**Six-rotor camera and survey drone**

**Who and why**
- Survey firms, inspection crews and university labs order it from our catalogue.
- They drive to a site, rig it alone and fly a camera or their own instrument.

**Flight**
- Take-off mass up to 30 kg, payload up to 9 kg.
- Six 30 inch propellers, bought separately, each giving 98 N. Bore 10 mm, four M3 on a 23 mm circle.
- Total thrust at least 1.8 times the full weight.
- Hover for 25 minutes with the camera and 15 minutes with full payload.
- 44.4 V nominal supply, as on our other aircraft.

**Size**
- Propeller tips stay within a 2.6 m circle.
- Packed for the car, each piece that we supply fits 700 x 550 x 750 mm.

**Handling**
- One person rigs it with hand tools, without soldering.
- No mistake in rigging may leave a rotor turning the wrong way.
- Batteries and payload change without tools.
- A stop on the airframe cuts all drives on the ground.

**Camera**
- Steadied about three axes: 30° up to straight down, 140° to each side, 45° of roll each way.
- At least 50 mm above the ground in any pose.
- Comes off to free its place for other payloads.

**Environment**
- Light rain, 0 to 35 °C, full payload included.
- Lands at 0.8 m/s at 30 kg without bending anything.
- Lights visible from ahead and behind at dusk.

**Making**
- 80 a year.
- We are a machining and sheet-metal shop with a powder printer.
- We have no composite lay-up, and no printed piece may exceed 400 mm.

The designer's answer:

**1. Loads from the brief**

- Full weight is 30 x 9.81 = 294 N, so each rotor hovers at 49 N and peaks at 98 N.
- A landing at 0.8 m/s brings ½ x 30 x 0.8² = 9.6 J into the gear.

**2. Rotor circle**

- In a hexagon, neighbouring rotors stand as far apart as each stands from the centre. Propellers of 762 mm therefore need a larger radius than that.
- The motors sit 805 mm out along arms that rise 5°. At the propeller seats this gives a radius of 798 mm and leaves 36 mm between tip circles.
- The tips reach 2.36 m across. The 5° lean costs 0.4% of lift.

**3. Arms that unplug**

- Fixed arms make a body 1.7 m wide, so they must fold or come off.
- An arm reaches 585 mm beyond its joint, which is 456 mm above the ground. Folded down, it would hit the ground.
- So the arms unplug. Each is 619 mm long with its plug, and a damaged one is changed whole.

**4. Plates carry, the shell covers**

- At full thrust an arm brings 98 N x 705 mm = 69 N m to its clamp. A printed nylon hull would flex too much under that.
- Two 2 mm plates of 6061 aluminium stand 52 mm apart and take it as a couple: 69 N m / 54 mm = 1.3 kN in each plate.
- Each root tube, 40 x 1.5 mm, lies between two milled saddles. Both saddles are the same piece, one turned over.
- Four M4 bolts at 2.4 N m give about 3 kN each. The arm asks about 1 kN of each. On the side arms they also carry the legs: a landing pulls the inner two with 1,750 N x 175 mm / 39 mm / 2 = 3.9 kN each, so the bracket's inner end would lift off the belly plate. Larger bolts or a longer bracket foot must prevent that.
- Bonding the roots into the frame would be lighter, but a bent one could not be replaced.

**5. The arm joint**

- A 32 mm plug enters the root coupling by 26 mm, and an M46 x 1.5 collar draws its flange home. An O-ring seals it, and a small screw locks the collar.
- The joint takes 98 N x 535 mm = 52 N m.
- A dowel in the coupling runs in a keyway in the plug. It stands on the left for clockwise rotors and on the right for the others, so an arm enters only places of its own sense.
- A keyed connector in the plug carries power, throttle and lamp supply.
- The arm tube is 40 x 1 mm. At its inner end the stress is 98 x 529 / 1,166 mm³ = 44 MPa.

**6. Rotor drive**

- A direct-drive outrunner with an 81 mm stator gives 1.9 N m rated and 3.7 N m peak. Gearing would add wear and noise for no need.
- The propellers take an estimated 1.9 N m at 2,400 rpm in loaded hover and 3.7 N m at 3,400 rpm at full thrust.
- At 100 rpm/V the motor could reach 4,440 rpm unloaded, so there is voltage left on charged packs. At 38.4 V it is 3,840 rpm; whether 3,400 rpm is then reached under load is to be worked out.
- Thrust passes from the bell to the shaft's head, then through a clip into the lower of two 6900 bearings. With 40 N of preload that is 138 N. Thrust that acts 40 mm off the axis in forward flight adds about 180 N across each bearing. The static rating is above 1 kN.
- The 60 A controller sits under the motor. The bell draws air in through about 1,790 mm² of slots in the pod's hatch, past the controller's fins.

**7. Batteries and current**

- Loaded hover takes 6 x 1.9 N m x 251 rad/s = 2.9 kW at the shafts, or about 78 A with losses. The peak is about 210 A.
- Two 6-cell packs of 30 Ah in series weigh 5.8 kg. They last 30 / 78 h = 23 minutes to empty, or 20 with a reserve.
- Six root tubes cross the 52 mm between the plates, so the 49 mm packs cannot go there. They lie side by side in a bay below, behind a door with two thumb screws.
- A fused solid-state switch on the bay's roof feeds a heavy-copper board with an outlet for each arm.
- Each outlet has its own 60 A fuse, soldered to that board. With only the controllers' cut-off and a main fuse that carries 210 A, a short ahead of a controller could burn an arm's leads.
- Full thrust takes 210 / 6 = 35 A an outlet at 44.4 V, and about 40 A when the packs are down to 12 x 3.2 V = 38.4 V. With a quarter off for steady load and a tenth for a warm hull, the fuse still carries 60 x 0.75 x 0.9 = 40 A, with no margin on an estimate.
- A dead short draws 300 A or more, which warms the 3.3 mm² leads by about 45 K a second. The fuse is specified to open within 1 s at 300 A.
- A fuse that blows in flight stops a rotor. It is to be tested at full thrust in heat, and with a dead short on full packs; if it opens early, a larger one must replace it.

**8. Landing gear**

- Two fixed legs, 22 x 2 mm tube splayed 17.5°, hang from the side arms' clamp bolts.
- If the skids can spread, each leg sees about 1.75 kN. The stress is 1,750 N x 115 mm / 577 mm³ = 350 MPa. Tube of 6061 would yield; 7075 holds about 500 MPa.
- Retracting legs would clear the camera's view, but they need drives and locks.

**9. Payload shoe and gimbal**

- The same landing loads a 9 kg payload with about 12 g, or 1.05 kN. An aluminium shoe with a T slot takes it: 525 N x 7 mm / 348 mm³ = 11 MPa in each lip. Posts before and behind the shoe lead it straight up to the belly plate.
- A payload slides in from the front, one way round only, onto a blind-mate plug. A sprung pin locks it.
- The gimbal hangs on four rubber dampers, each with a safety screw through it.
- Its three joints are equal: 0.1 N m rated, 0.2 peak, with two 688 bearings each. About 0.3 kg of camera that is 10 mm out of balance asks 0.03 N m of tilt. Roll also carries the tilt joint and its yoke, about 0.1 kg some 25 mm to the side, so it may need 0.055 N m. Pan carries weight moment only when the aircraft banks.
- Pins and a tooth end the ranges: pan ±160°, roll ±70°, tilt 40° up and 100° down.

**10. Leads, rain, lamps and stop**

- Motor leads run inside the arms, with slack to lower the hatch. Gimbal leads pass down through the hollow joints.
- Air openings in the hull have rain traps, and the boards are to be varnished. A 4 mm drain under each arm lets water out before it reaches the plug.
- A lamp under each side arm has windows to front and rear.
- The stop button is on the tail, below the propellers, and opens the main switch.
- The radio's stop halts all rotors at once. Held for a second, it also has the autopilot open the main switch, which stays open until the button has been pressed and released. If the autopilot fails, only the button is left.

**Making, at 80 a year**

- Plates, panels and yokes: laser-cut aluminium, bent where needed. They need no tooling.
- Hull, canopy, riser and camera shell: printed nylon, painted. The hull is 456 mm long over its stubs, so it is printed in two halves that lap and bond.
- Couplings, collars, bells and bases: turned 6061, then milled or drilled. On couplings and bells, the diameters that must align are cut in one chucking.
- Saddles, shoe, leg brackets and skid tees: milled 6061.
- Arm and gear tubes: sawn from drawn stock, drilled where needed. Bond gaps take up the scatter of the tube.
- Pods: 480 a year justify a mould. They are polycarbonate, parted on the arm's axis, with a slide for the neck.
- Bought: motor kits, bearings, controllers, packs, connectors, fuses, avionics, cameras, dampers and fasteners.

**Assembly and service**

1. Set saddles and hangers on the belly plate; add the deck and the leg brackets with the bolts loose.
2. Lower the front hull, slide the rear half into its laps, and screw both down.
3. Slide the root tubes onto their pins and tighten the clamps from below.
4. Fit legs, bay, power board, avionics and gimbal.
5. Build each arm on the bench, with coupling and motor mount bonded in one jig. Plug it in and lock the collar.
6. Close the canopy, slide in the packs and shut the door. Check each motor's sense before fitting propellers.

The canopy opens onto the avionics. The computer comes out below on its own hatch.

**Check against the brief**

Three changes asked for below, to the motors, the ground stop and the bracket bolts, are not yet in the model that follows, and they hold up its release.

- Take-off mass 30 kg: to be weighed. 21 kg less 0.7 kg of gimbal plus 9 kg is 29.3 kg, which leaves 0.7 kg for six propellers.
- Thrust 1.8 times weight: 1.99 by calculation; to be tested with the propellers, also on low packs.
- Hover 25 and 15 minutes: about 32 and 20 estimated; to be tested.
- Supply 44.4 V and propeller seat: met, with 12 cells of 3.7 V, a 9.98 mm spigot and four M3 on 23 mm.
- Tip circle 2.6 m: met, 2.36 m.
- Packed size: met, with a body of 622 x 488 x 652 mm and arms of 619 mm.
- Rigging by one person: hand tools suffice and nothing is soldered; to be tried.
- Rotor of the wrong sense: met, by dowel and keyway.
- Tool-free batteries and payload: met. The camera comes off its shoe in the same way.
- Ground stop: the button cuts all drives, but a hand reaches it beneath the rotor plane. The radio's stop comes first, as it opens the main switch from outside the 2.36 m tip circle. It needs a working autopilot, so the hazard stays open: the airframe must get a stop that is worked from outside that circle, such as a pull cord.
- Camera ranges 30° up, 90° down, 140° aside and 45° of roll: met, with 40°, 100°, 160° and 70°. Legs cross the view to the sides; customers are to be asked whether that will do.
- Camera clearance 50 mm: met, at least 60 mm in the worst pose.
- Landing at 0.8 m/s: to be tested. By calculation the legs stay elastic if the skids slide; the bracket bolts need more preload or less pull. The brackets, the bay, the belly plate above the payload and ground that grips the skids are still open, and must be worked out before release.
- Light rain: to be tested.
- 0 to 35 °C: missed with full payload; to be tested with the camera. With 9 kg the motors hover at their full rated torque, so long flights in heat are a shortfall. For now, full payload is for short flights in cool air. A motor kit that holds 2.3 N m continuously in 35 °C air, a fifth above the estimated 1.9 N m, must replace this one. At the same diameter its stack grows from 15 mm to about 15 x 2.3 / 1.9 = 18 mm, and six kits of 350 g gain about 0.4 kg. The kit itself, the taller bell, base, shaft and pod round it have to be worked out; its extra mass has to be saved elsewhere, as only 0.7 kg is left for the propellers.
- Lights: fitted; visibility to be tested.
- Printed pieces up to 400 mm, no composite lay-up: met. The longest print, the canopy, is 377 mm.

design.py (build123d, millimetres) builds the pieces and their assembly, and ends with product, the parts list, where each made piece names the folder of its shop programs. Its other words: bodies: what moves as one, the first standing still; joins: how the copies of a body hold; joints: a tree, each at 0 in the pose drawn; after: joints that move first; holds_by: the pair that keeps a setting, or hand, or load; stops: copies that meet at the end of a range; cables: drawn only; order: each copy with the way it comes from, and how far; show: about six seconds of the product at work; comes_out: pulls right out; yearly: how many are made in a year; spec: the ratings, loads, sizes and flows of such a product; drives: what moves each axis; tools: tool points with their payload; balances: it walks, flies, swims or balances. Part 1 of 4:

FILE: design.py
"""Industrial hexacopter with plug-in arms, battery bay and camera gimbal. The nose points to -y."""

import functools
import math

from build123d import *


def polar(r, angle):
    return r * math.cos(math.radians(angle)), r * math.sin(math.radians(angle))


def ring_of(pcd, count, start=0):
    return [polar(pcd / 2, start + 360 * k / count) for k in range(count)]


def corners(w, l):
    return [(x * w / 2, y * l / 2) for x in (1, -1) for y in (1, -1)]


# ---- Layout. An arm's frame has x along its tube, measured from the aircraft's centre line.
ARMS, ARM_STEP, DIHEDRAL = 6, 60, 5
SIDE_ARMS, CORNER_ARMS = (0, 3), (1, 2, 4, 5)
FRAME_MID, FRAME_GAP, PLATE_T = 441, 52, 2
BULKHEAD_R = (83, 117)
SLOPE = math.tan(math.radians(DIHEDRAL))
ARM_Z = FRAME_MID - sum(BULKHEAD_R) / 2 * SLOPE
BELLY_TOP, DECK_UNDER = FRAME_MID - FRAME_GAP / 2, FRAME_MID + FRAME_GAP / 2
BELLY_UNDER, DECK_TOP = BELLY_TOP - PLATE_T, DECK_UNDER + PLATE_T
MOTOR_AT = 805
TUBE_D, TUBE_WALL, ROOT_WALL = 40, 1, 1.5
TUBE_BOND = 0.4  # takes up the scatter of a drawn tube's bore; glass beads in the epoxy centre the spigot
BOND, PRESS, BEARING_PRESS, PRINT_PLAY = 0.1, 0.02, 0.01, 0.5  # glue gap, interferences, and play in a printed seat, on the diameter

# ---- Screw holes: clearance and pitch by thread; pilots of the thread-forming screws
CLEAR = {2: 2.4, 2.5: 2.9, 3: 3.4, 4: 4.5, 5: 5.5}
PITCH = {2: 0.4, 2.5: 0.45, 3: 0.5, 4: 0.7, 5: 0.8, 6: 1}
PILOT = {2.2: 1.7, 2.9: 2.3}
CLINCH_HOLE, CLINCH_HOLE_M4, INSERT_HOLE, INSERT_L, BUSH_HOLE, TUBE_SCREW_HOLE = 4.2, 5.4, 4, 4, 8, 2.6
PANEL_THREAD, PANEL_NUT = 12, (14, 2.5)  # M12 x 1 of the stop button and the gimbal's connector

# ---- Hull: a long octagon in plan
HULL_WALL, HULL_HALF, HULL_TOP, HULL_CORNER, NOSE_Y, TAIL_Y = 2, 129, 502, 11, -226, 180
CHEEK, CHEEK_Y = 41, 112  # the slanted walls: their angle to the centre line, and where they leave the sides
HULL_ROWS = [  # z, nose, half width, tail, how far the slanted walls lean in, how far the inner face's row lies higher
    (BELLY_TOP, -179, HULL_HALF - 1, TAIL_Y - 3, 1.5, 1.5),
    (421, -189, HULL_HALF, TAIL_Y, 0, 1.5),
    (442, -220, HULL_HALF, TAIL_Y, 0, 1.2),
    (449, NOSE_Y, HULL_HALF, TAIL_Y, 0, 0.6),
    (480, NOSE_Y, HULL_HALF, TAIL_Y, 0, -0.6),
    (487, -219, HULL_HALF - 2, TAIL_Y - 2, 0.5, -1.2),
    (HULL_TOP, -198, 113, 166, 5, -3),
]
STUB_END, STUB_D = 251, 45
STUB_ROWS = [  # x along the arm, shift aside, width, height, corner, turn toward the wall
    (174, -11, 88, 62, 15, -19),
    (184, -7, 72, 58, 20, -17),
    (196, -3, 58, 53, 23, -11),
    (211, -1, 50, 49, 23.5, -5),
    (230, 0, 46, 46, 22.8, 0),
    (STUB_END, 0, STUB_D, STUB_D, 22.3, 0),
]
SLEEVE_D, SEAM_LAND, SEAM_LAP = 54, (3.6, 76, 72), (1.6, 12, 41)
SLEEVE_FLANGE, SLEEVE_Z, SLEEVE_SCREWS = (70, 30, 1.5), 438, corners(62, 18)
LENS_Z, LENS_D, FIELD = 457, 18, 0.8
NOSE_SLOT, NOSE_SLOT_Z, TAIL_SLOT, TAIL_SLOTS, TAIL_SLOT_STEP, TAIL_SLOT_Z = (44, 2), 474, (52, 3), 5, 7, 455
TRAP_DEPTH, TRAP_WALL, TRAP_RISE = 6, 1.5, 5  # the rain trap behind each air opening
STOP_BUTTON = (48, 445)  # on the tail, well under the propellers
RIM = [(57, -170), (106, -114), (106, 10), (80, 98), (42, 148)]  # outer edge of the gasket
RIM_W, GASKET_T, GASKET_FITTED = 5, 2, 1.4
CANOPY_SCREWS = [(x * side, y) for x, y in ((54, -152), (92, -14), (38, 130)) for side in (1, -1)]
WELL_D, WELL_TOPS = 6.4, (521, 528.5, 524.5)  # the screws' wells, each shut by a plug
HULL_SCREWS = [(x * side, y) for x, y in ((32, -172), (120, -72), (120, 72), (32, 169)) for side in (1, -1)]
GUARD_FOOT, GUARD_Y, GUARD_SEAT, GUARD_Z, GUARD_HALF, GUARD_REACH, GUARD_D, GUARD_BEND = 27, -194, 426, 404, 63, 24, 5, 10
GUARD_BOSS, GUARD_THREAD, CANOPY_GRIP, MAST_PAD, PUCK_SEAT, CHIN_BAR = 7, 22, 6, 8, 10, (84, 22, 10)
PILOT_CAMERA_Y, PILOT_CAMERA_SCREW = -212, 15

# ---- Canopy: y, crown, (x, z) of the inner crease, (x, z) of the ridge, z of the flank at the wing's edge
CANOPY_T, WING, RIDGE_BLEND = 2.4, 125, 6
CANOPY_ROWS = [
    (-222, 502, (40, 500), (66, 497), 480),
    (-189, 515, (57, 512), (86, 506), 490),
    (-147, 526, (62, 522), (101, 512), 498),
    (-100, 533, (63, 530), (98, 522), 500),
    (-40, 538, (62, 535), (87, 537), 500),
    (15, 540, (60, 537), (80, 544), 501),
    (48, 540, (59, 537), (77, 550), 499),
    (82, 539, (58, 535), (75, 536), 496),
    (122, 531, (55, 527), (70, 524), 490),
    (162, 514, (48, 510), (62, 507), 482),
]
CANOPY_PLAN = [(41, -219), (64, -192), (104, -149), (WING, -126), (WING, 24), (104, 62), (88, 104), (46, 158)]
CANOPY_TOOTH = (17, 487)  # how far along its edge the tip hangs, and how low
MAST_Y, MAST_SEAT, MAST_FOOT, MAST_POSTS, MAST_POST_L = 65, 541, (54, 42), (38, 28), 73
MAST_HEAD, PUCK_D, PUCK_H, PUCK_X = (70, 40, 20), 30, 26, 16
MAST_CABLE, ARMING_BUTTON = (12, 0), (-5, 0)

# ---- Pod: radius and height above the tube's axis, outside and inside
POD_RIM, POD_FOOT = 28, -33
POD_OUT = [(48, POD_RIM), (49.6, 18), (50.3, 0), (49.4, -15), (47, -26), (41, POD_FOOT)]
POD_IN = [(46.2, POD_RIM), (45.9, 0), (45.6, -15), (43.8, -24), (39.5, -29)]
POD_IN_BLENDS = (30, 8, 2)
NECK_START, NECK_STEP, NECK_D, NECK_BLEND = 714, 727, (43.6, 46), 5
NECK_PAD, NECK_PAD_AT = (20, 13, 1.2), 738.5  # raised above and below, round the sunk screws
HATCH_D, HATCH_T, HATCH_MOUTH, HATCH_PCD, HATCH_SCREWS = 80, 1.5, 68, 74, 3
HATCH_SLOTS, HATCH_SLOT_W = ((8.5, 60), (15.5, 55), (22.5, 44), (29, 24)), 5

JOINT_AT, ROOT_TUBE_START, ARM_TUBE_END = 270, 76, 745
COLLAR_D, COLLAR_THREAD, COLLAR_PITCH, PLUG_D, PLUG_L, FLANGE_T = 52, 46, 1.5, 32, 26, 6
SPIGOT_D, ROOT_SPIGOT_D = (TUBE_D - 2 * wall - TUBE_BOND for wall in (TUBE_WALL, ROOT_WALL))
CONNECTOR_D, CONNECTOR_FLOAT, STUB_FACE = 24, 0.4, STUB_END - JOINT_AT
ROOT_OUT = [(ROOT_SPIGOT_D - 1.2, -44), (ROOT_SPIGOT_D, -43.4), (ROOT_SPIGOT_D, STUB_FACE), (45.4, STUB_FACE), (COLLAR_THREAD, STUB_FACE + 0.3),
    (COLLAR_THREAD, -1.2), (43.6, 0)]
ROOT_IN = [(21, -44), (21, -40), (CONNECTOR_D + CONNECTOR_FLOAT, -40), (CONNECTOR_D + CONNECTOR_FLOAT, -28), (PLUG_D, -28), (PLUG_D, -1.5), (33.2, 0)]
ROOT_RELIEF = (43.8, -12.5, -9.5)
PLUG_OUT = [(30.3, -PLUG_L), (PLUG_D - 0.06, 1.5 - PLUG_L), (PLUG_D - 0.06, 0), (43, 0), (43.6, 0.3), (43.6, FLANGE_T), (SPIGOT_D, FLANGE_T), (SPIGOT_D, 47.4),
    (SPIGOT_D - 1.2, 48)]
PLUG_IN = [(24.9, -PLUG_L), (CONNECTOR_D + BOND, 0.4 - PLUG_L), (CONNECTOR_D + BOND, -10), (21, -10), (21, -4), (26, -4), (26, 6), (31, 10), (31, 47.4),
    (32.2, 48)]
SEAL, SEAL_GROOVE = (28, 2), (28.8, -9.4, -6.6)  # O-ring 28 x 2, squeezed a fifth
COLLAR_START, COLLAR_END = STUB_FACE + 1, 12
COLLAR_OUT = [(COLLAR_D - 1.6, COLLAR_START), (COLLAR_D, COLLAR_START + 0.8), (COLLAR_D, COLLAR_END - 1.5), (COLLAR_D - 3, COLLAR_END)]
COLLAR_IN = [(46.8, COLLAR_START), (46.2, COLLAR_START + 0.3), (46.2, -10.5), (COLLAR_THREAD, -10.4), (COLLAR_THREAD, FLANGE_T), (40.4, FLANGE_T),
    (40.4, COLLAR_END)]
COLLAR_RELIEF = (46.4, FLANGE_T - 3, FLANGE_T)
FLUTES, FLUTE_D, FLUTE_DEPTH, FLUTE_L, LOCK_AT, LOCK_L = 18, 8, 0.9, 22, -14.8, 4
# The dowel stands in the root's bore and runs in a keyway of the arm's plug: on the left for clockwise rotors, on the right for the others.
DOWEL_D, DOWEL_L, DOWEL_AT, DOWEL_TIP, DOWEL_ANGLE, DOWEL_PLAY, KEYWAY_END = 3, 8, -15, 14.5, 90, 0.05, -14.5
PLUG_SCREW_AT, PLUG_SCREW_TIP, PLUG_SCREW_L = -18, 10.6, 5
STUB_SCREW_AT, STUB_SCREWS = 234, (45, 135, 225, 315)
ARM_SCREW_AT, ARM_SCREWS = 311, (60, 120, 240, 300)
NECK_SCREW_AT, NECK_SCREWS = 736, (0, 180)
# Rain that runs down the arm from the pod leaves below, short of the plug. The coupling has a hole for either way up; the tube covers the upper one.
DRAIN_AT, DRAIN_D, DRAINS = 286, 4, (180, 0)  # a PTFE pin of the bonding jig keeps it open
ANTENNA_R, ANTENNA_SEAT, ANTENNA_D, ANTENNA_H, ANTENNA_FOOT_D, COAX_HOLE = 178, 484, 28, 37, 38, 6
COAX_AT, SMA, SMA_PITCH, SMA_PANEL = 179, 6.35, 0.706, (-5, -2.2)  # SMA 1/4-36, and the wall that a jack is screwed into

# ---- Motor, along z from the tube's axis
MOUNT_OUT = [(SPIGOT_D - 1.2, -30), (SPIGOT_D, -29.4), (SPIGOT_D, 0), (TUBE_D, 0), (TUBE_D, 81), (TUBE_D - 2, 82)]
MOUNT_IN = [(32, -30), (31, -29.5), (31, 4), (0, 4)]
MOUNT_WALL, MOUNT_TOP, MOUNT_UNDER, MOUNT_CABLE, MOUNT_CABLE_D = 10, 2, -5, -10.2, 10
MOTOR_PILOT, MOTOR_PCD, LIGHTENING_D, LIGHTENING_PCD = 26, 36, 7, 35
MOTOR_BEARING, BEARING_AT = (10, 22, 6), (0.5, 22)  # 6900
BALL_R = 0.12  # of a bearing's outside diameter less its bore
STATOR_BORE, STATOR_D, STATOR_AT, STATOR_H, BELL_D = 46, 81, 9, 15, 87
BASE_OUT = [(25.3, 0.5), (MOTOR_PILOT - 0.05, 0.8), (MOTOR_PILOT - 0.05, MOUNT_TOP), (50, MOUNT_TOP), (50, STATOR_AT), (STATOR_BORE - 0.05, STATOR_AT),
    (STATOR_BORE - 0.05, 27.4), (44.8, 28)]
MOTOR_SEAT = MOTOR_BEARING[1] + 0.02  # the outer rings are bonded, with a retaining compound for 180 C
BASE_IN = [(22.6, 0.5), (MOTOR_SEAT, 0.8), (MOTOR_SEAT, 6.5), (19.5, 6.5), (19.5, 22), (MOTOR_SEAT, 22), (MOTOR_SEAT, 27.7), (22.6, 28)]
YOKE_BORE, YOKE_TOP, BELL_UNDER, BELL_TOP = 84.8, 27, 33, 40
BELL_OUT = [(84.1, 24.5), (YOKE_BORE - 0.05, 24.8), (YOKE_BORE - 0.05, YOKE_TOP), (BELL_D, YOKE_TOP), (BELL_D, 32), (64, 37.5), (56, 38), (33, 38),
    (32, BELL_TOP)]
BELL_IN = [(81.6, 24.5), (81.6, 29.5), (63, BELL_UNDER), (10, BELL_UNDER), (10, 38.5), (13.2, 38.5), (13.2, BELL_TOP)]
SPOKES, SPOKE_W, WINDOWS, WINDOW_CORNER = 6, 5, ((19.5, 27), (32.5, 40)), 2.3
PROP_PCD = 23
JOURNAL, BELL_SEAT = 9.99, 10.03  # ground; the journal slides through its bearings, the bell's bore is reamed
SHAFT_OUT = [(9.2, -2.5), (JOURNAL, -2.1), (JOURNAL, 32), (BELL_SEAT, BELL_UNDER), (BELL_SEAT, 38.5), (13, 38.5), (13, BELL_TOP - 0.1), (9.98, BELL_TOP - 0.1),
    (9.98, 49.4), (8.8, 50)]
SHAFT_GROOVE = (8, -0.5, 0.55)  # for DIN 6799 8
WAVE_H, WAVE_PRESS = 1, 0.1  # a wave washer's fitted height, and how far it is drawn into each face
MOTOR_WAVE, JOINT_WAVE = (0.23, 3), (0.18, 4)  # its strip, and its turns, which lie crest to crest
SPACER_AT = BEARING_AT[1] + MOTOR_BEARING[2] + WAVE_H
SPACER_OUT, SPACER_IN = [(13.5, SPACER_AT), (13.5, BELL_UNDER)], [(10.1, SPACER_AT), (10.1, BELL_UNDER)]
ESC, ESC_FINS, ESC_SCREW, LAMP_PORT = (54, 36, 23), (12, 2.6, 7), 10, -20  # fins: channels, their width and depth
ESC_PLUG, PHASE_PLUG, PLUG_SUNK, PHASE_PLUG_X = (16, 9, 5), (6, 13, 4), 6, -6  # width, height, and how far each stands out
ESC_PLUG_Z, PHASE_PLUG_Z = 18, 15

# ---- Frame and avionics: (length, width, height), place on the plate, turn
BULKHEAD_T, BULKHEAD_W, BULKHEAD_WAIST, BULKHEAD_SCREW, BULKHEAD_SPLIT, BULKHEAD_LEAD = 10, 56, 26, 23.5, 0.6, 1
BULKHEAD_MID, BULKHEAD_L = sum(BULKHEAD_R) / 2, BULKHEAD_R[1] - BULKHEAD_R[0] + BULKHEAD_T
BULKHEAD_BOLTS, TUBE_PIN_R, TUBE_PIN_L = corners(BULKHEAD_R[1] - BULKHEAD_R[0], 2 * BULKHEAD_SCREW), BULKHEAD_R[0], 10
FRAME_SCREWS = [tuple(Vector(r, side * BULKHEAD_SCREW).rotate(Axis.Z, ARM_STEP * k))[:2] for k in range(ARMS) for r in BULKHEAD_R for side in (1, -1)]
TUBE_PINS = ring_of(2 * TUBE_PIN_R, ARMS)
DECK_PLAN = [(38, -150), (100, -92), (124, -45), (124, 45), (100, 92), (38, 150)]
DECK_OPENING, TRAY_D, TRAY_POST_L, STUD_L, CABLE_R = 146, 96, 35, 8, 62  # the cables rise between the tray and the deck
POWER_BOARD_AF, POWER_BOARD_T, POWER_STANDOFF, POWER_SCREWS = 92, 2, 18, ring_of(86, 3, 30)
POWER_BOARD_Z = BELLY_UNDER + POWER_STANDOFF
TRAY_Z = POWER_BOARD_Z + POWER_BOARD_T + TRAY_POST_L
XT60, XT60_R, XT60_PITCH, XT60_PLUG_L = (17, 15.5, 8.2), 31.5, 7.2, 12
FUSE, FUSE_R = (6, 12, 5), 25  # one for each arm's outlet, at the gaps between the sockets
MAIN_HOLE, MAIN_Y, MAIN_LEADS, TERMINALS = 36, 56, (10, 3.5, -3.5, -10), [(x, 0) for x in (21, 9, -9, -21)]
TERMINAL, TERMINAL_PITCH, TERMINAL_HOLE, LUG_T, LUG_L, LUG_D = (9, 9, 8), 2.54, 1.48, 1.2, 21, 6.6  # M5 press-fit terminal with 16 pins
TERMINAL_PINS = [((i - 1.5) * TERMINAL_PITCH, (j - 1.5) * TERMINAL_PITCH) for i in range(4) for j in range(4)]
XT60_PINS = [tuple(Vector(XT60_R + 2, side * XT60_PITCH / 2).rotate(Axis.Z, ARM_STEP * k))[:2] for k in range(ARMS) for side in (-1, 1)]
AUX_PORTS = {"Power module": (40, 210), "Converter 24 V": (32, 270), "Converter 12 V": (40, 330)}
HUB_BOARD, HUB_Y, HUB_STANDOFF, HUB_SCREWS = (70, 52, 1.6), -116, 8, corners(60, 42)
HUB_PORTS = [(x, 12) for x in (25, 5, -5, -25, -15, 15)]  # of arms 1 to 6
GIMBAL_PORT, AUTOPILOT_PORT, HUB_INLET = (18, -14), (0, -2), (-18, -16)
UNIT_R, SMALL_UNIT = 107, (38, 50, 15)
UNITS = {
    "Radio": ((64, 54, 22), polar(118, 90), 0),
    "Power module": (SMALL_UNIT, polar(UNIT_R, 210), 210),
    "Converter 24 V": (SMALL_UNIT, polar(UNIT_R, 330), 330),
    "Converter 12 V": (SMALL_UNIT, polar(UNIT_R, 30), 30),
    "RTK receiver": (SMALL_UNIT, polar(UNIT_R, 150), 150),
    "Mission computer": ((60, 46, 24), (0, -130), 0),
    "Rangefinder": ((48, 20, 16), (0, -166), 0),
    "Main switch": ((72, 36, 22), (0, 90), 0),
}
DECK_UNITS = list(UNITS)[:5]
COMPUTER_HATCH_SCREWS = [(38, -140), (-38, -140)]
UNIT_SCREW_INSET, UNIT_FLANGE, AUTOPILOT, AUTOPILOT_PAD = 5, 2.5, (46, 64, 18), 3
GIMBAL_HOLE, WHIP_HOLE, STOP_HOLE, GROMMET_HOLE, GIMBAL_GROMMET = (18, -60), polar(CABLE_R, 150), (STOP_BUTTON[0], 150), 10, 14

# ---- Landing gear. A leg's frame has z up the leg from the skid's axis.
SKID_X, SKID_D, SKID_L, LEG_D, LEG_SPLAY, GEAR_WALL, GEAR_BOND = 297, 16, 444, 22, 17.5, 2, 0.25
PAD_D, PAD_L, PAD_LIP, PAD_GRIP = 28, 112, 1, 1
LEG_FOOT, LEG_TOP, LEG_BOLTS, LEG_BOLT_HOLE = 10, 410, (34, 396), 4.2
TEE_D, TEE_L, TEE_SOCKET_D, TEE_H, TEE_ROUND, TEE_GUSSET = 21, 56, 27, 48, 10, 7
BRACKET_T, BRACKET_H, BRACKET_W, BRACKET_START, BRACKET_END, BRACKET_SLIT = 7, 34, 30, 76, 204, 4
BRACKET_BOLTS = [(0, LEG_BOLTS[1]), (14.5, 388)]  # through the leg, and beside it across the slit
BRACKET_HALF = [(BRACKET_START, 29), (126, 29), (166, BRACKET_W / 2), (BRACKET_END, BRACKET_W / 2)]
BRACKET_FLANGE = [(x, -y) for x, y in BRACKET_HALF] + BRACKET_HALF[::-1]
BRACKET_RIB = [(BRACKET_START, -BRACKET_W / 2), (BRACKET_END, -BRACKET_W / 2), (BRACKET_END, BRACKET_W / 2), (BRACKET_START, BRACKET_W / 2)]
BRACKET_POCKET = [(80, -11), (155, -11), (155, 11), (80, 11)]

# ---- Battery bay
BAY_W, BAY_FRONT, BAY_BACK, BAY_Z, BAY_POST_L, PANEL_T = 278, -95, 156, 311, 60, 1.5
BAY_FLOOR = BAY_Z + PLATE_T
BAY_ROOF = BAY_FLOOR + BAY_POST_L
SHOE_POSTS = [(0, -68), (0, 8)]  # before and behind the shoe, each right under a hanger
BAY_POSTS = [(x, y) for x in (132, -132) for y in (-88, 30.5, 149)] + [(0, 125)] + SHOE_POSTS
HANGERS, HANGER_L = [(x, y) for x in (78, -78) for y in (-45, 45, 125)], BELLY_UNDER - BAY_ROOF - PLATE_T
FRONT_PANEL, SIDE_PANEL, TAB_L = (254, -91, (-85, 0, 85)), (236, 122.75, (-80, 0, 80)), 20  # length, place, tabs
DOOR_HOOK, SLOT_PLAY, LEAD_NOTCH = 3.5, (0.6, 0.4), (66, 44, 6)
SIDE_PANEL_Y, DOOR_Y, DOOR_W, DOOR_LIP, DOOR_TABS, DOOR_SCREWS = 28, BAY_BACK + 1.5, 254, 22, (-90, 90), [(-70, 144), (70, 144)]
BATTERY, BATTERY_X, BATTERY_FRONT, RAIL, RAIL_SCREW = (117, 220, 49.2), 63, -90, (22, 210, 5), 80
BATTERY_Y, LEAD_X = BATTERY_FRONT + BATTERY[1] / 2, 20
BUFFER_D, BUFFER_L, BUFFER_X, BUFFER_Z = 15, 30, 70, 32  # squeezed 2.5 between door and battery: 45 N on each pack
BATTERY_PLUG, BATTERY_SOCKET, BATTERY_POLES = (26, 22, 13), (23, 10, 10), 12
HANDLE, HANDLE_BAR, HANDLE_Z = (70, 23), 6, 39  # the bail on a pack's rear end
WHIP_AT, WHIP_L, WHIP_LEAN = (-132, 82), 125, 11

# ---- Lamps under the side arms
LAMP_AT, LAMP_L, LAMP_W, LAMP_TOP, LAMP_FOOT, LAMP_END_T = 628, 154, 46, -10, -51, 8
LAMP_WINDOW, LAMP_BAR, LAMP_MID = (72, 31), 5, -31.5
DIFFUSER, DIFFUSER_Y, RIBS, RIB_STEP, RIB_W, RIB_DEPTH = (153.6, 35, 2), 19.2, 22, 6.8, 2, 0.7
LAMP_BOARD, LAMP_BOARD_Y, LAMP_BOARD_Z, LAMP_HEADER = (153.6, 26, 1.6), 10, -36, 54
LAMP_SCREWS, LAMP_CABLE, CLAMP_SCREW, CLAMP_HALF, CLAMP_EAR, CLAMP_GAP = (-26, -45.5), -36, 24.8, 28.5, 9, 0.5

PAN, ROLL, TILT = 42, -67, 90
PAN_HUB_TURN, TILT_CUP_TURN = -90, -120  # these set the end stops to the ranges
GIMBAL_Y, GIMBAL_Z, PAN_FACE, ROLL_FACE, TILT_X, TILT_FACE = -31, 125, 76, -59, 17, -10
YOKE_T, YOKE_W, YOKE_BEND, YOKE_KNEE, YOKE_SLANT = 4, 14, 4, -22, 37
DAMPER_Z, DAMPER_H, DAMPERS, DAMPER_HOLE, DAMPER_PAD = 240, 14, [(48, -30), (-48, -30), (36, 30), (-36, 30)], 8, 18
DAMPER_BEADS, DROP_WASHER, DROP_GAP = (-1.5, 2 * PLATE_T + DAMPER_H + 2), (12, 3.2, 0.8), 2  # the safety screw through each damper
DAMPER_GRIP = 2.8  # that screw sits tight in the upper neck, and hangs free in the lower
DAMPER_PLATE, CABLE_WINDOW = (116, 80), 22
GIMBAL_CONTROLLER = (30, 30, 8)
RISER, SHOE, SHOE_SCREWS, RISER_SCREWS = (54, 46), (62, 58, 22), corners(50, 50), corners(44, 36)
T_NECK, T_HEAD, T_PLAY = (30, 6), (44, 8), 0.3  # the slot that the riser slides into
KEY_X, KEY_GROOVE = 8, (5, 2.5)  # a rib on one side lets the riser in one way round only
KNOB_Y, KNOB_THREAD, KNOB_PIN, KNOB_STROKE, KNOB_RAMP = -12, 6, 4, 4, (4.5, 12)
GIMBAL_SOCKET_Z, GIMBAL_PLUG_L, GIMBAL_DROP = 274, 18, (0, 26)  # the lead comes down behind the shoe
BACK_SCREWS = [(26.5, 4.5), (-26.5, 4.5)]
CAMERA, CAMERA_CORNER, CAMERA_WALL, COVER_T, BEZEL_D, GLASS_D = (104, 52, 60), 7, 2, 3, 46, 38
COVER_SCREWS, MODULE_X, CODEC_X, MODULE_SCREW, MODULE_SEAT = corners(92, 48), 28, -32, 8, -16
# One joint, along z from its fixed face
JOINT_D, JOINT_L, HUB_PCD, CUP_PCD, JOINT_BORE = 36, 24, 30, 24, 5
PHASES, PHASE_HOLE, COIL_OUT = [polar(11.5, angle) for angle in (150, 180, 210)], 1.8, 1.3  # under three neighbouring coils
# The spindle slides through its bearings; the wave washer preloads them, and retaining compound then fills the journal's play.
HUB_FLANGE, JOINT_STACK, SPINDLE_JOURNAL, CUP_SEAT, TOWER_TOP, CUP_FLOOR = 5, (7, 17), 7.98, 8.03, 18, 20
# End stops: pins in the cup's floor meet a tooth on the hub's tower. One pin leaves 320 degrees, two leave 140.
STOP_PIN, STOP_PINS, STOP_TIP, TOOTH_W, TOOTH_TOP, TOOTH_ANGLE, STOP_ANGLE = (2, 8), (90, 270), 18.2, 4, 19.6, 90, 20
STOP_R = (TOOTH_W + STOP_PIN[0]) / 2 / math.sin(math.radians(STOP_ANGLE))
STOP_PLACES = [polar(STOP_R, angle) for angle in STOP_PINS]
JOINT_BEARING, JOINT_BEARING_AT = (8, 16, 5), (6, 13)  # 688
HUB_OUT = [(JOINT_D - 0.6, 0), (JOINT_D, 0.3), (JOINT_D, HUB_FLANGE), (21, HUB_FLANGE), (21, JOINT_STACK[0]), (18.95, JOINT_STACK[0]),
    (18.95, TOOTH_TOP - 0.2), (18.55, TOOTH_TOP)]
JOINT_SEAT, ENCODER = JOINT_BEARING[1] - BEARING_PRESS, (24.8, 6.5, 1, 2)
ENCODER_SOCKET, ENCODER_PORT, HUB_WINDOW = (7, 3.4, 2.9), (0, 5.4), 20  # the socket on the board's back stands in a window of the yoke
HUB_IN = [(25, 0), (25, ENCODER[3]), (20, ENCODER[3]), (20, 3.3), (16.6, 3.3), (JOINT_SEAT, 3.6), (JOINT_SEAT, 11), (14.6, 11), (14.6, 13), (JOINT_SEAT, 13),
    (JOINT_SEAT, TOWER_TOP - 0.3), (16.4, TOWER_TOP), (16.4, TOOTH_TOP)]
JOINT_RING_D, JOINT_RING_BORE = 34, 31  # the steel ring behind the magnets
CUP_OUT = [(JOINT_D, HUB_FLANGE + 0.6), (JOINT_D, JOINT_L - 1), (JOINT_D - 2, JOINT_L)]
CUP_IN = [(JOINT_RING_D + 0.6, HUB_FLANGE + 0.6), (JOINT_RING_D + 0.05, HUB_FLANGE + 0.9), (JOINT_RING_D + 0.05, JOINT_STACK[1]),
    (JOINT_RING_BORE, JOINT_STACK[1]), (JOINT_RING_BORE, CUP_FLOOR), (8.6, CUP_FLOOR), (8, CUP_FLOOR + 0.3), (8, JOINT_L)]
SPINDLE_OUT = [(7.4, 2.6), (SPINDLE_JOURNAL, 2.9), (SPINDLE_JOURNAL, TOWER_TOP + WAVE_H), (10.4, TOWER_TOP + WAVE_H), (10.4, CUP_FLOOR),
    (CUP_SEAT, CUP_FLOOR), (CUP_SEAT, JOINT_L + YOKE_T - 0.6), (7.4, JOINT_L + YOKE_T)]
SPINDLE_IN = [(JOINT_BORE + 1, 2.6), (JOINT_BORE, 3.1), (JOINT_BORE, JOINT_L + YOKE_T - 0.5), (JOINT_BORE + 1, JOINT_L + YOKE_T)]
SPINDLE_GROOVE = (7.6, 5.2, 6.1)  # for DIN 471 8
ENCODER_MAGNET_D, ENCODER_MAGNET_T = 14, 2  # it is bonded on against the circlip, and its rim runs over the sensor's edge


# ================================================================ Helpers
BASE = (Align.CENTER, Align.CENTER, Align.MIN)
TOP = (Align.CENTER, Align.CENTER, Align.MAX)
CUT = Mode.SUBTRACT
UP, DOWN, OUT, IN, AFT, FORE = (0, 0, 1), (0, 0, -1), (1, 0, 0), (-1, 0, 0), (0, 1, 0), (0, -1, 0)


def both_sides(half):
    return [*half, *((-x, y) for x, y in reversed(half))]


def arm_frame(k):
    return Pos(0, 0, ARM_Z) * Rot(0, 0, ARM_STEP * k) * Rot(0, -DIHEDRAL, 0)


def toward(at, way):
    """A place at a point, with its z along a direction."""
    return Plane(origin=at, z_dir=way).location


def round_tube(x, angle, r):
    """A place on a tube that lies along x, z outward; the angle counts from the top."""
    return Pos(x, 0, 0) * Rot(angle, 0, 0) * Pos(0, 0, r)


def outline(points, corner=0, inset=0, plane=Plane.XY):
    """A polygon with round corners, drawn in by inset."""
    with BuildSketch(plane) as s:
        Polygon(*points, align=None)
        if inset:
            offset(amount=-inset, kind=Kind.INTERSECTION)
        if corner:
            fillet(s.vertices(), corner)
    return s.sketch


def section(outside, inside, axis="Z"):
    """Half section of a turned piece from its (diameter, place) lists, both running the same way."""
    points = [(d / 2, z) for d, z in (*outside, *reversed(inside))]
    return outline(points, plane=Plane.XZ) if axis == "Z" else outline([(z, r) for r, z in points])


def pane(w, h, corner, plane):
    with BuildSketch(plane) as s:
        RectangleRounded(w, h, corner)
    return s.sketch


def across_y(y, z=0, x=0):
    return Plane(origin=(x, y, z), x_dir=(1, 0, 0), z_dir=(0, -1, 0))


def spin(outside, inside=None, axis="Z"):
    """A turned body from its profiles."""
    inside = inside or [(0, outside[0][1]), (0, outside[-1][1])]
    return revolve(section(outside, inside, axis), Axis.Z if axis == "Z" else Axis.X, mode=Mode.PRIVATE)


def sleeve(d, bore, start, end, axis="Z"):
    return spin([(d, start), (d, end)], [(bore, start), (bore, end)], axis)


def groove(size, axis="Z"):
    return sleeve(size[0] + 12, *size, axis)


def place(frame, x=0, y=0, z=0):
    return (frame * Pos(x, y, z)).position


def way(frame, x=0, y=0, z=0):
    return place(frame, x, y, z) - frame.position


def each(frames, *places):
    return [frame * at for frame in frames for at in places]


HERE, FLIP = Location(), Rot(180, 0, 0)
SIDES = (HERE, Rot(0, 0, 180))
SLEEVE_SEAT = Plane.YZ.offset(HULL_HALF).location * Pos(0, SLEEVE_Z)
STOP_SEAT = toward((STOP_BUTTON[0], TAIL_Y, STOP_BUTTON[1]), AFT)
LEG_FRAME = Pos(SKID_X, 0, PAD_D / 2) * Rot(0, -LEG_SPLAY, 0)
PAN_FRAME = Pos(0, GIMBAL_Y, GIMBAL_Z) * Rot(0, 0, PAN - 90)  # x along the roll axis
ROLL_FRAME = PAN_FRAME * Rot(ROLL, 0, 0)
TILT_FRAME = ROLL_FRAME * Pos(TILT_X, 0, 0) * Rot(0, TILT, 0)  # x along the lens
JOINT_FRAMES = [
    Pos(0, GIMBAL_Y, GIMBAL_Z + PAN_FACE + JOINT_L) * Rot(0, 0, PAN_HUB_TURN) * FLIP,
    PAN_FRAME * Plane((ROLL_FACE - JOINT_L, 0, 0), (0, 0, -1), (1, 0, 0)).location,
    ROLL_FRAME * Plane((TILT_X, TILT_FACE - JOINT_L, 0), (1, 0, 0), (0, 1, 0)).location,
]
CUP_FRAMES = [
    PAN_FRAME * Pos(0, 0, PAN_FACE + JOINT_L) * FLIP,
    ROLL_FRAME * Plane((ROLL_FACE - JOINT_L, 0, 0), (0, 1, 0), (1, 0, 0)).location,
    TILT_FRAME * Plane((0, TILT_FACE - JOINT_L, 0), (1, 0, 0), (0, 1, 0)).location * Rot(0, 0, TILT_CUP_TURN),
]


def motor_frame(k):
    return arm_frame(k) * Pos(MOTOR_AT, 0, 0)


def joint_frame(k):
    return arm_frame(k) * Pos(JOINT_AT, 0, 0)


def unit_frame(name):
    _, (x, y), turn = UNITS[name]
    seats = {"Mission computer": BELLY_UNDER, "Rangefinder": BELLY_TOP, "Main switch": BAY_ROOF + PLATE_T}
    return Pos(x, y, seats.get(name, DECK_TOP)) * Rot(0, 0, turn)


def unit_screws(name):
    """Those on the deck lie under the canopy's opening; the main switch's lie between the batteries."""
    x, y = (size / 2 - UNIT_SCREW_INSET for size in UNITS[name][0][:2])
    if UNITS[name][0] == SMALL_UNIT:
        return [(-x, y - UNIT_SCREW_INSET), (-x, UNIT_SCREW_INSET - y)]
    return {"Radio": [(x, 0), (-x, 0)], "Main switch": [(0, y), (0, -y)]}.get(name, [(x, y), (-x, -y)])


def unit_holes(names):
    return [tuple(place(unit_frame(name), x, y))[:2] for name in names for x, y in unit_screws(name)]


def blind(d, depth):
    """A tapped blind hole down from z = 0, with its drill's point."""
    core = d - PITCH[d]
    return spin([(0, -depth - 0.3 * core), (core, -depth), (core, 1 - depth), (d, 1 - depth), (d, 0)], [(0, 0)])


# ================================================================ Hull, canopy and mast
def cheek_x(y):
    return HULL_HALF - (abs(y) - CHEEK_Y) * math.tan(math.radians(CHEEK))


def hull_plan(nose, half, tail, lean):
    lean /= math.cos(math.radians(CHEEK))
    y = CHEEK_Y + (HULL_HALF - lean - half) / math.tan(math.radians(CHEEK))
    return both_sides([(cheek_x(nose) - lean, nose), (half, -y), (half, y), (cheek_x(tail) - lean, tail)])


def hull_body(wall=0):
    """The hull's outer shape, or with a wall the room inside it."""
    plans = [outline(hull_plan(*plan), HULL_CORNER - wall, wall, Plane.XY.offset(z + rise * bool(wall))) for z, *plan, rise in HULL_ROWS]
    rows = STUB_ROWS[:4] if wall else STUB_ROWS
    sections = []
    for x, y, w, h, r, turn in rows:
        plane = Plane((x if sections else x - wall, y, 0), (*polar(1, 90 + turn), 0), (*polar(1, turn), 0))
        sections.append(pane(w - 2.4 * wall, h - 2.2 * wall, r - wall, plane).wire())
    stub = Solid.make_loft(sections)
    with BuildPart() as p:
        loft(plans, ruled=True)
        if wall:
            extrude(plans[0], 2 * wall, dir=(0, 0, -1))
        rear = [arm_frame(1) * stub, (arm_frame(1) * stub).mirror(Plane.YZ)]
        add(rear + [one.mirror(Plane.XZ) for one in rear])
    return p.part


@functools.cache
def hull():
    with BuildPart() as p:
        add(hull_body())
        add(hull_body(HULL_WALL), mode=CUT)
        # hatch under the canopy, with a lug and an insert for each screw
        with BuildSketch(Plane.XY.offset(HULL_TOP)):
            add(outline(both_sides(RIM), 6, RIM_W + 1))
            with Locations(*CANOPY_SCREWS):
                Circle(11, mode=CUT)
        extrude(amount=-2 * HULL_WALL, mode=CUT)
        with Locations(*[(x, y, HULL_TOP) for x, y in CANOPY_SCREWS]):
            Cylinder(5, 9, align=TOP)
            Hole(INSERT_HOLE / 2, 7)
        # bosses for the belly plate's screws
        with BuildSketch(Plane.XY.offset(BELLY_TOP)):
            for x, y in HULL_SCREWS:
                to_wall = (math.copysign(3.5, x), 0) if abs(x) > abs(y) else (0, math.copysign(3.5, y))
                SlotCenterPoint((x, y), (x + to_wall[0], y + to_wall[1]), 8)
        extrude(amount=11)
        with Locations(*[Pos(x, y, BELLY_TOP) * FLIP for x, y in HULL_SCREWS]):
            Hole(PILOT[2.9] / 2, 9)
        # lands round the side tubes, where the halves are bonded
        with Locations(*[(side * (HULL_HALF - 1 - SEAM_LAND[0] / 2), 0, BELLY_TOP) for side in (1, -1)]):
            Box(*SEAM_LAND, align=BASE)
        with Locations(*each(SIDES, *[SLEEVE_SEAT * Pos(y, z) for y, z in SLEEVE_SCREWS])):
            Hole(PILOT[2.2] / 2, 6)
        # ways for the root tubes, and the screws of the four stubs
        add([arm_frame(k) * sleeve(TUBE_D + PRINT_PLAY, 0, HULL_HALF - 12, STUB_END + 1, "X") for k in range(ARMS)], mode=CUT)
        with Locations(*[arm_frame(k) * round_tube(STUB_SCREW_AT, a, STUB_D / 2) for k in CORNER_ARMS for a in STUB_SCREWS]):
            Hole(CLEAR[2.5] / 2, 4)
            Cylinder(2.7, 3, align=BASE, mode=CUT)
    return p.part


def seam_laps(play=0):
    """The tongues of the rear half, which lie in rebates of the front half's lands, above the side tubes"""
    t, reach, height = SEAM_LAP
    with BuildPart() as p:
        with Locations(*[(side * (HULL_HALF - 1 - SEAM_LAND[0] + t / 2), 0, FRAME_MID) for side in (1, -1)]):
            Box(t + 2 * play, reach + play, height + play, align=(Align.CENTER, Align.MAX, Align.MIN))
    return p.part


def rain_trap(sill, width, height):
    """A box behind an air opening, open at the top: the air goes over its wall, and water runs back out over the sill."""
    with BuildPart() as p:
        with Locations(sill * Pos(0, -TRAP_WALL, -HULL_WALL + 0.5)):
            Box(width + 2 * TRAP_WALL + 1, height + TRAP_RISE + TRAP_WALL, TRAP_DEPTH + TRAP_WALL, align=(Align.CENTER, Align.MIN, Align.MAX))
        with Locations(sill * Pos(0, 0, -HULL_WALL + 0.5)):
            Box(width + 1, height + TRAP_RISE, TRAP_DEPTH, align=(Align.CENTER, Align.MIN, Align.MAX), mode=CUT)
    return p.part


def make_front_hull():
    face, y = across_y(NOSE_Y, LENS_Z), -203
    cheek = Plane((cheek_x(y), y, LENS_Z), (*polar(1, 90 - CHEEK), 0), (*polar(1, -CHEEK), 0))
    with BuildPart() as p:
        add(hull())
        split(bisect_by=Plane.XZ)  # two halves, for the size of the printer
        add(seam_laps(PRINT_PLAY / 2), mode=CUT)
        add(rain_trap(across_y(NOSE_Y, NOSE_SLOT_Z - NOSE_SLOT[1] / 2).location, *NOSE_SLOT))
        # shallow fields: one on the face with an air slot, one on each cheek with a blind port
        extrude(outline(both_sides([(24, -6), (24, 19)]), 3, plane=face), FIELD, dir=-face.z_dir, mode=CUT)
        with BuildSketch(across_y(NOSE_Y, NOSE_SLOT_Z)):
            SlotOverall(*NOSE_SLOT)
        extrude(amount=-2 * HULL_WALL, mode=CUT)
        with BuildSketch(cheek.offset(-HULL_WALL / 2)), Locations((0, 7)):
            SlotOverall(10, 6)
        mirror(extrude(amount=-2.5 * HULL_WALL), Plane.YZ)
        field = extrude(outline([(-20, -9), (18, -23), (18, 16), (-20, 16)], 3, plane=cheek.offset(1)), FIELD + 1, dir=-cheek.z_dir, mode=CUT)
        with BuildSketch(cheek), Locations((0, 7)):
            SlotOverall(7, 3)
        port = extrude(amount=-2 * HULL_WALL, mode=CUT)
        mirror([field, port], Plane.YZ, mode=CUT)
        # pilot camera: window seat and two bosses
        with Locations(face.offset(-FIELD)):
            Cylinder(LENS_D / 2 + 2.5, 3.5, align=TOP)
            CounterBoreHole(7, (LENS_D + PRINT_PLAY) / 2, 1.5, 5)
        with Locations(*[across_y(PILOT_CAMERA_Y, LENS_Z, side * PILOT_CAMERA_SCREW).location * FLIP for side in (1, -1)]):
            Cylinder(3, PILOT_CAMERA_Y - NOSE_Y - 1.5, align=TOP)
            Hole(PILOT[2.2] / 2, 7)
        # seats of the guard, on a bar across the chin
        add(Pos(0, GUARD_Y + 2, GUARD_SEAT + GUARD_BOSS) * Box(*CHIN_BAR, align=TOP, mode=Mode.PRIVATE) & hull_body(HULL_WALL / 2))
        with Locations(*[(side * GUARD_FOOT, GUARD_Y, GUARD_SEAT) for side in (1, -1)]):
            Cylinder(6.5, GUARD_BOSS, align=BASE)
            Cylinder(6, 8, align=TOP, mode=CUT)
            Cylinder(CLEAR[GUARD_D] / 2, 2 * GUARD_BOSS, mode=CUT)
        with Locations(*[(side * GUARD_FOOT, GUARD_Y, GUARD_SEAT + GUARD_BOSS) for side in (1, -1)]):
            Cylinder(5.5, 8, align=BASE, mode=CUT)
    return p.part


def make_rear_hull():
    """Its tail has the air outlet and the stop button"""
    outlet = (TAIL_SLOTS - 1) * TAIL_SLOT_STEP + TAIL_SLOT[1]
    with BuildPart() as p:
        add(hull())
        split(bisect_by=Plane.XZ, keep=Keep.BOTTOM)
        add(seam_laps() & hull())
        add(rain_trap(Rot(0, 0, 180) * across_y(-TAIL_Y, TAIL_SLOT_Z - outlet / 2).location, TAIL_SLOT[0], outlet))
        with BuildSketch(across_y(TAIL_Y, TAIL_SLOT_Z)):
            with GridLocations(0, TAIL_SLOT_STEP, 1, TAIL_SLOTS):
                SlotOverall(*TAIL_SLOT)
        extrude(amount=2 * HULL_WALL, mode=CUT)
        with Locations(STOP_SEAT):
            Hole((PANEL_THREAD + PRINT_PLAY) / 2, 2 * HULL_WALL)
    return p.part


@functools.cache
def canopy_body():
    """All that lies under the canopy's skin: a crown between two creases, a ridge and a flank on each side."""
    floor, wires = HULL_TOP - 40, []
    for y, crown, crease, ridge, wing in CANOPY_ROWS:
        edge = (WING + 5, wing + 5 * (wing - ridge[1]) / (WING - ridge[0]))
        top, inner, outer = Vector(ridge), Vector(crease) - Vector(ridge), Vector(edge) - Vector(ridge)
        blend = [top + inner.normalized() * RIDGE_BLEND, top, top + outer.normalized() * RIDGE_BLEND]
        with BuildLine(across_y(y)) as line:
            ThreePointArc((-crease[0], crease[1]), (0, crown), crease)
            for side in (1, -1):
                a, b, c = [(side * v.X, v.Y) for v in blend]
                Line((side * crease[0], crease[1]), a)
                Bezier(a, b, c)
                Polyline(c, (side * edge[0], edge[1]), (side * edge[0], floor))
            Line((edge[0], floor), (-edge[0], floor))
        wires.append(line.wire())
    return Solid.make_loft(wires)


def make_canopy():
    with BuildPart() as under:  # coaming and screw bosses
        seat = Plane.XY.offset(HULL_TOP + GASKET_FITTED)
        extrude(outline(both_sides(RIM), 10, 1.25, seat), 50, dir=(0, 0, 1))
        extrude(outline(both_sides(RIM), 7.5, RIM_W - 1.25, seat), 50, dir=(0, 0, 1), mode=CUT)
        with Locations(*[(x, y, HULL_TOP) for x, y in CANOPY_SCREWS]):
            Cylinder(5, 50, align=BASE)
        add(Pos(0, 0, -CANOPY_T / 2) * canopy_body(), mode=Mode.INTERSECT)
    with BuildPart() as p:
        add(canopy_body())
        extrude(outline(both_sides(CANOPY_PLAN), 3, plane=Plane.XY.offset(BELLY_TOP)), 200, dir=(0, 0, 1), mode=Mode.INTERSECT)
        add(Pos(0, 0, -CANOPY_T) * canopy_body(), mode=CUT)
        # the teeth that hang over the hull's front corners
        a, b = Vector(*CANOPY_PLAN[1]), Vector(*CANOPY_PLAN[2])
        side = Plane(origin=a, x_dir=b - a, z_dir=(b - a).cross(Vector(0, 0, 1))).offset(-0.3)
        tooth = extrude(outline([(1, 508.5), CANOPY_TOOTH, ((b - a).length - 2, 508.5), ((b - a).length / 2, 510.5)], plane=side), HULL_WALL, dir=-side.z_dir)
        mirror(tooth, Plane.YZ)
        add(under.part)
        with Locations(*[(x, y, HULL_TOP + CANOPY_GRIP) for x, y in CANOPY_SCREWS]):
            Hole(CLEAR[3] / 2, CANOPY_GRIP)
            Cylinder(WELL_D / 2, 45, align=BASE, mode=CUT)
        extrude(pane(MAST_FOOT[0] + 2, MAST_FOOT[1] + 2, 6, Plane((0, MAST_Y, MAST_SEAT))), -MAST_PAD)
        with Locations((0, MAST_Y, MAST_SEAT)):
            with Locations(*corners(*MAST_POSTS)):
                Hole(CLEAR[3] / 2, MAST_PAD)
            with Locations(ARMING_BUTTON):
                Hole(9, MAST_PAD)
            with Locations(MAST_CABLE):
                Hole(BUSH_HOLE / 2 + 0.5, MAST_PAD)
    return p.part


def make_canopy_gasket():
    with BuildPart() as p:
        with BuildSketch():
            add(outline(both_sides(RIM), 11))
            add(outline(both_sides(RIM), 11 - RIM_W, RIM_W), mode=CUT)
        extrude(amount=GASKET_T)
    return p.part


def make_nose_window():
    with BuildPart() as p:
        Cylinder(LENS_D / 2, 1.5, align=BASE)
    return p.part


def guard_path():
    """Corners of the guard's centre line, from one threaded end to the other."""
    half = [(GUARD_FOOT, 0, GUARD_BOSS + 8), (GUARD_FOOT, 0, GUARD_Z - GUARD_SEAT), (GUARD_HALF, 0, GUARD_Z - GUARD_SEAT),
        (GUARD_HALF, -GUARD_REACH, GUARD_Z - GUARD_SEAT)]
    return [*half, *((-x, y, z) for x, y, z in reversed(half))]


def make_nose_guard():
    with BuildPart() as p:
        with BuildLine() as path:
            FilletPolyline(*guard_path(), radius=GUARD_BEND)
        with BuildSketch(Plane(guard_path()[0])):
            Circle(GUARD_D / 2)
        sweep(path=path.wire())
    return p.part


def make_side_sleeve():
    """Fairing over a side arm's root tube, in that arm's frame. Its flange is screwed to both halves of the hull."""
    start, land, bore = HULL_HALF - 3, STUB_SCREW_AT - 12, TUBE_D + PRINT_PLAY
    seat, (width, height, thickness) = Plane(arm_frame(0).inverse() * SLEEVE_SEAT), SLEEVE_FLANGE
    with BuildPart() as p:
        add(spin([(SLEEVE_D, start), (STUB_D, STUB_END)], axis="X"))
        split(bisect_by=seat)
        extrude(pane(width, height, 4, seat), thickness)
        add(spin([(bore, start), (bore, start + 14), (SLEEVE_D - 5.5, start + 18), (STUB_D - 1.5, land - 3), (bore, land), (bore, STUB_END)], axis="X"), mode=CUT)
        with Locations(*[seat.location * Pos(y, z, thickness) for y, z in SLEEVE_SCREWS]):
            Hole(1.25, thickness)
        with Locations(*[round_tube(STUB_SCREW_AT, a, STUB_D / 2) for a in STUB_SCREWS]):
            Hole(CLEAR[2.5] / 2, 4)
            Cylinder(2.7, 3, align=BASE, mode=CUT)
        with Locations(round_tube(COAX_AT, 0, SLEEVE_D / 2)):
            Hole(4, 8)
    return p.part


def make_antenna_foot():
    """Saddle that stands upright on the side sleeve; its origin is the antenna's seat."""
    with BuildPart() as p:
        add(spin([(ANTENNA_FOOT_D, -22), (ANTENNA_FOOT_D, -8), (ANTENNA_D + 3, -2), (ANTENNA_D + 3, 0)]))
        add(Pos(-ANTENNA_R, 0, -ANTENNA_SEAT) * arm_frame(0) * spin([(SLEEVE_D, HULL_HALF - 3), (STUB_D, STUB_END)], axis="X"), mode=CUT)
        CounterBoreHole((SMA + PRINT_PLAY) / 2, 6.5, -SMA_PANEL[1])
        with Locations((0, 0, SMA_PANEL[0])):
            Cylinder(6.5, 15, align=TOP, mode=CUT)
    return p.part


def make_mast_foot():
    with BuildPart() as p:
        with BuildSketch():
            RectangleRounded(*MAST_FOOT, 5)
            with Locations(*corners(*MAST_POSTS)):
                Circle(CLEAR[3] / 2, mode=CUT)
            with Locations(ARMING_BUTTON):
                Circle(4.1, mode=CUT)
            with Locations(MAST_CABLE):
                Circle(BUSH_HOLE / 2, mode=CUT)
        extrude(amount=PLATE_T)
    return p.part


def make_mast_head():
    l, w, h = MAST_HEAD
    with BuildPart() as p:
        extrude(pane(l, w, 8, Plane.XY), h)
        chamfer(p.edges().group_by(Axis.Z)[-1], 1.5)
        with Locations((PUCK_X, 0, h), (-PUCK_X, 0, h)):
            Hole((PUCK_D + PRINT_PLAY) / 2, h - PUCK_SEAT)
        with Locations(*[(x, y, h) for x, y in corners(*MAST_POSTS)]):
            CounterBoreHole(CLEAR[3] / 2, 3.1, h - 3)
        extrude(pane(2 * PUCK_X + 12, 10, 4, Plane.XY.offset(2)), PUCK_SEAT - 2, mode=CUT)  # cable way
        with Locations((-PUCK_X, 0, 0)):
            Hole(BUSH_HOLE / 2 + 0.5)
    return p.part


# ================================================================ Frame
def plate(shape, holes, thickness=PLATE_T):
    """A flat piece from its outline and (diameter, places) holes."""
    with BuildPart() as p:
        with BuildSketch():
            add(shape)
            for d, places in holes:
                with Locations(*places):
                    Circle(d / 2, mode=CUT)
        extrude(amount=thickness)
    return p.part

def make_belly_plate():
    (l, w, _), computer, _ = UNITS["Mission computer"]
    with BuildSketch() as s:
        add(outline(hull_plan(*HULL_ROWS[0][1:5]), HULL_CORNER))
        with Locations(computer):
            RectangleRounded(l + 2, w + 2, 3, mode=CUT)
        with Locations(UNITS["Rangefinder"][1]):
            SlotOverall(28, 12, mode=CUT)
    screws = [(CLEAR[3], HULL_SCREWS + unit_holes(["Rangefinder"]) + SHOE_POSTS), (CLEAR[4], FRAME_SCREWS + HANGERS),
        (CLINCH_HOLE, POWER_SCREWS + COMPUTER_HATCH_SCREWS), (DOWEL_D + 0.2, TUBE_PINS)]
    return plate(s.sketch, [*screws, (GROMMET_HOLE, [WHIP_HOLE, STOP_HOLE]), (GIMBAL_GROMMET, [GIMBAL_HOLE]), (MAIN_HOLE, [(0, MAIN_Y)])])


def make_computer_hatch():
    """Carries and cools the mission computer, which comes out with it"""
    (l, w, _), computer, _ = UNITS["Mission computer"]
    with BuildSketch() as s:
        with Locations(computer):
            RectangleRounded(l + 8, w + 8, 4)
        SlotCenterPoint((0, COMPUTER_HATCH_SCREWS[0][1]), COMPUTER_HATCH_SCREWS[0], 10)
    return plate(s.sketch, [(CLEAR[3], COMPUTER_HATCH_SCREWS + unit_holes(["Mission computer"]))])


HUB_HOLES = [(x, y + HUB_Y) for x, y in HUB_SCREWS]


def make_deck():
    """A ring: the power board and its plugs are reached through it"""
    return plate(outline(both_sides(DECK_PLAN), 8),
        [(DECK_OPENING, [(0, 0)]), (CLINCH_HOLE_M4, FRAME_SCREWS), (CLINCH_HOLE, HUB_HOLES + unit_holes(DECK_UNITS))])


def make_autopilot_tray():
    return plate(Circle(TRAY_D / 2), [(CLEAR[3], POWER_SCREWS)])


def bulkhead_outline():
    with BuildSketch() as s:
        RectangleRounded(BULKHEAD_L, BULKHEAD_W, 2)
        with Locations((0, BULKHEAD_W / 2), (0, -BULKHEAD_W / 2)):
            RectangleRounded(BULKHEAD_L - 2 * BULKHEAD_T, BULKHEAD_W - BULKHEAD_WAIST, 7, mode=CUT)
    return s.sketch


BULKHEAD_AXIS = Pos(0, 0, FRAME_GAP / 2) * Rot(0, -DIHEDRAL, 0)
BULKHEAD_SEAT = [(TUBE_D + 2 * BULKHEAD_LEAD, -BULKHEAD_L / 2 - 3), (TUBE_D, 3 - BULKHEAD_L / 2), (TUBE_D, BULKHEAD_L / 2 - 3),
    (TUBE_D + 2 * BULKHEAD_LEAD, BULKHEAD_L / 2 + 3)]


def make_bulkhead():
    """Half of the clamp that holds a root tube between the plates; the upper half is the lower one turned over"""
    with BuildPart() as p:
        extrude(bulkhead_outline(), FRAME_GAP)
        split(bisect_by=Plane(BULKHEAD_AXIS).offset(-BULKHEAD_SPLIT / 2), keep=Keep.BOTTOM)
        add(BULKHEAD_AXIS * spin(BULKHEAD_SEAT, axis="X"), mode=CUT)
        with Locations(*BULKHEAD_BOLTS):
            Hole(CLEAR[4] / 2)
        with Locations((TUBE_PIN_R - BULKHEAD_MID, 0)):
            Hole((DOWEL_D - PRESS) / 2)
    return p.part


def make_power_board():
    with BuildSketch() as s:
        RegularPolygon(POWER_BOARD_AF / 2, ARMS, major_radius=False, rotation=30)
    pins = [(x + dx, y + dy) for x, y in TERMINALS for dx, dy in TERMINAL_PINS]
    return plate(s.sketch, [(3.2, POWER_SCREWS), (2.7, XT60_PINS), (TERMINAL_HOLE, pins)], POWER_BOARD_T)


def make_hub_board():
    return plate(Rectangle(*HUB_BOARD[:2]), [(3.2, HUB_SCREWS)], HUB_BOARD[2])


def make_autopilot_pad():
    return plate(RectangleRounded(AUTOPILOT[0] - 4, AUTOPILOT[1] - 4, 3), [], AUTOPILOT_PAD)


# ================================================================ Arm
def tube(d, wall, start, end, holes):
    """A length of tube along x, with (place, angle, diameter) holes in its wall."""
    with BuildPart() as p:
        add(sleeve(d, d - 2 * wall, start, end, "X"))
        for x, angle, hole in holes:
            with Locations(round_tube(x, angle, d / 2)):
                Hole(hole / 2, d / 4)
    return p.part


ROOT_TUBE = (TUBE_D, ROOT_WALL, ROOT_TUBE_START, STUB_END, [(STUB_SCREW_AT, a, TUBE_SCREW_HOLE) for a in STUB_SCREWS] + [(COAX_AT, 0, COAX_HOLE)])
NOTCH_AT = round((TUBE_PIN_R - (TUBE_D / 2 - ROOT_WALL) * math.sin(math.radians(DIHEDRAL))) / math.cos(math.radians(DIHEDRAL)), 1) + 0.1
ARM_TUBE = (TUBE_D, TUBE_WALL, JOINT_AT + FLANGE_T, ARM_TUBE_END,
    [(ARM_SCREW_AT, a, TUBE_SCREW_HOLE) for a in ARM_SCREWS] + [(NECK_SCREW_AT, a, TUBE_SCREW_HOLE) for a in NECK_SCREWS]
    + [(DRAIN_AT, DRAINS[0], DRAIN_D)])


def keyway(start, end):
    """The way of a dowel, open at start and round at end."""
    with BuildSketch() as s:
        SlotCenterPoint(((start - DOWEL_D + end) / 2, 0), (end, 0), DOWEL_D + DOWEL_PLAY)
    return s.sketch


def make_root_tube():
    """The notch in its inner end runs onto the pin of the lower bulkhead, which sets its depth and stands the motor upright"""
    with BuildPart() as p:
        add(tube(*ROOT_TUBE))
        extrude(keyway(ROOT_TUBE_START, NOTCH_AT), TUBE_D, dir=DOWN, mode=CUT)
    return p.part


def make_arm_tube():
    return tube(*ARM_TUBE)


def make_root_coupling():
    with BuildPart() as p:
        add(spin(ROOT_OUT, ROOT_IN, "X"))
        add(groove(ROOT_RELIEF, "X"), mode=CUT)
        with Locations(*[round_tube(STUB_SCREW_AT - JOINT_AT, a, TUBE_D / 2) for a in STUB_SCREWS]):
            Hole(2.5 / 2, 10)
        with Locations(round_tube(DOWEL_AT, DOWEL_ANGLE, COLLAR_THREAD / 2)):
            Hole((DOWEL_D - PRESS) / 2, 10)
    return p.part
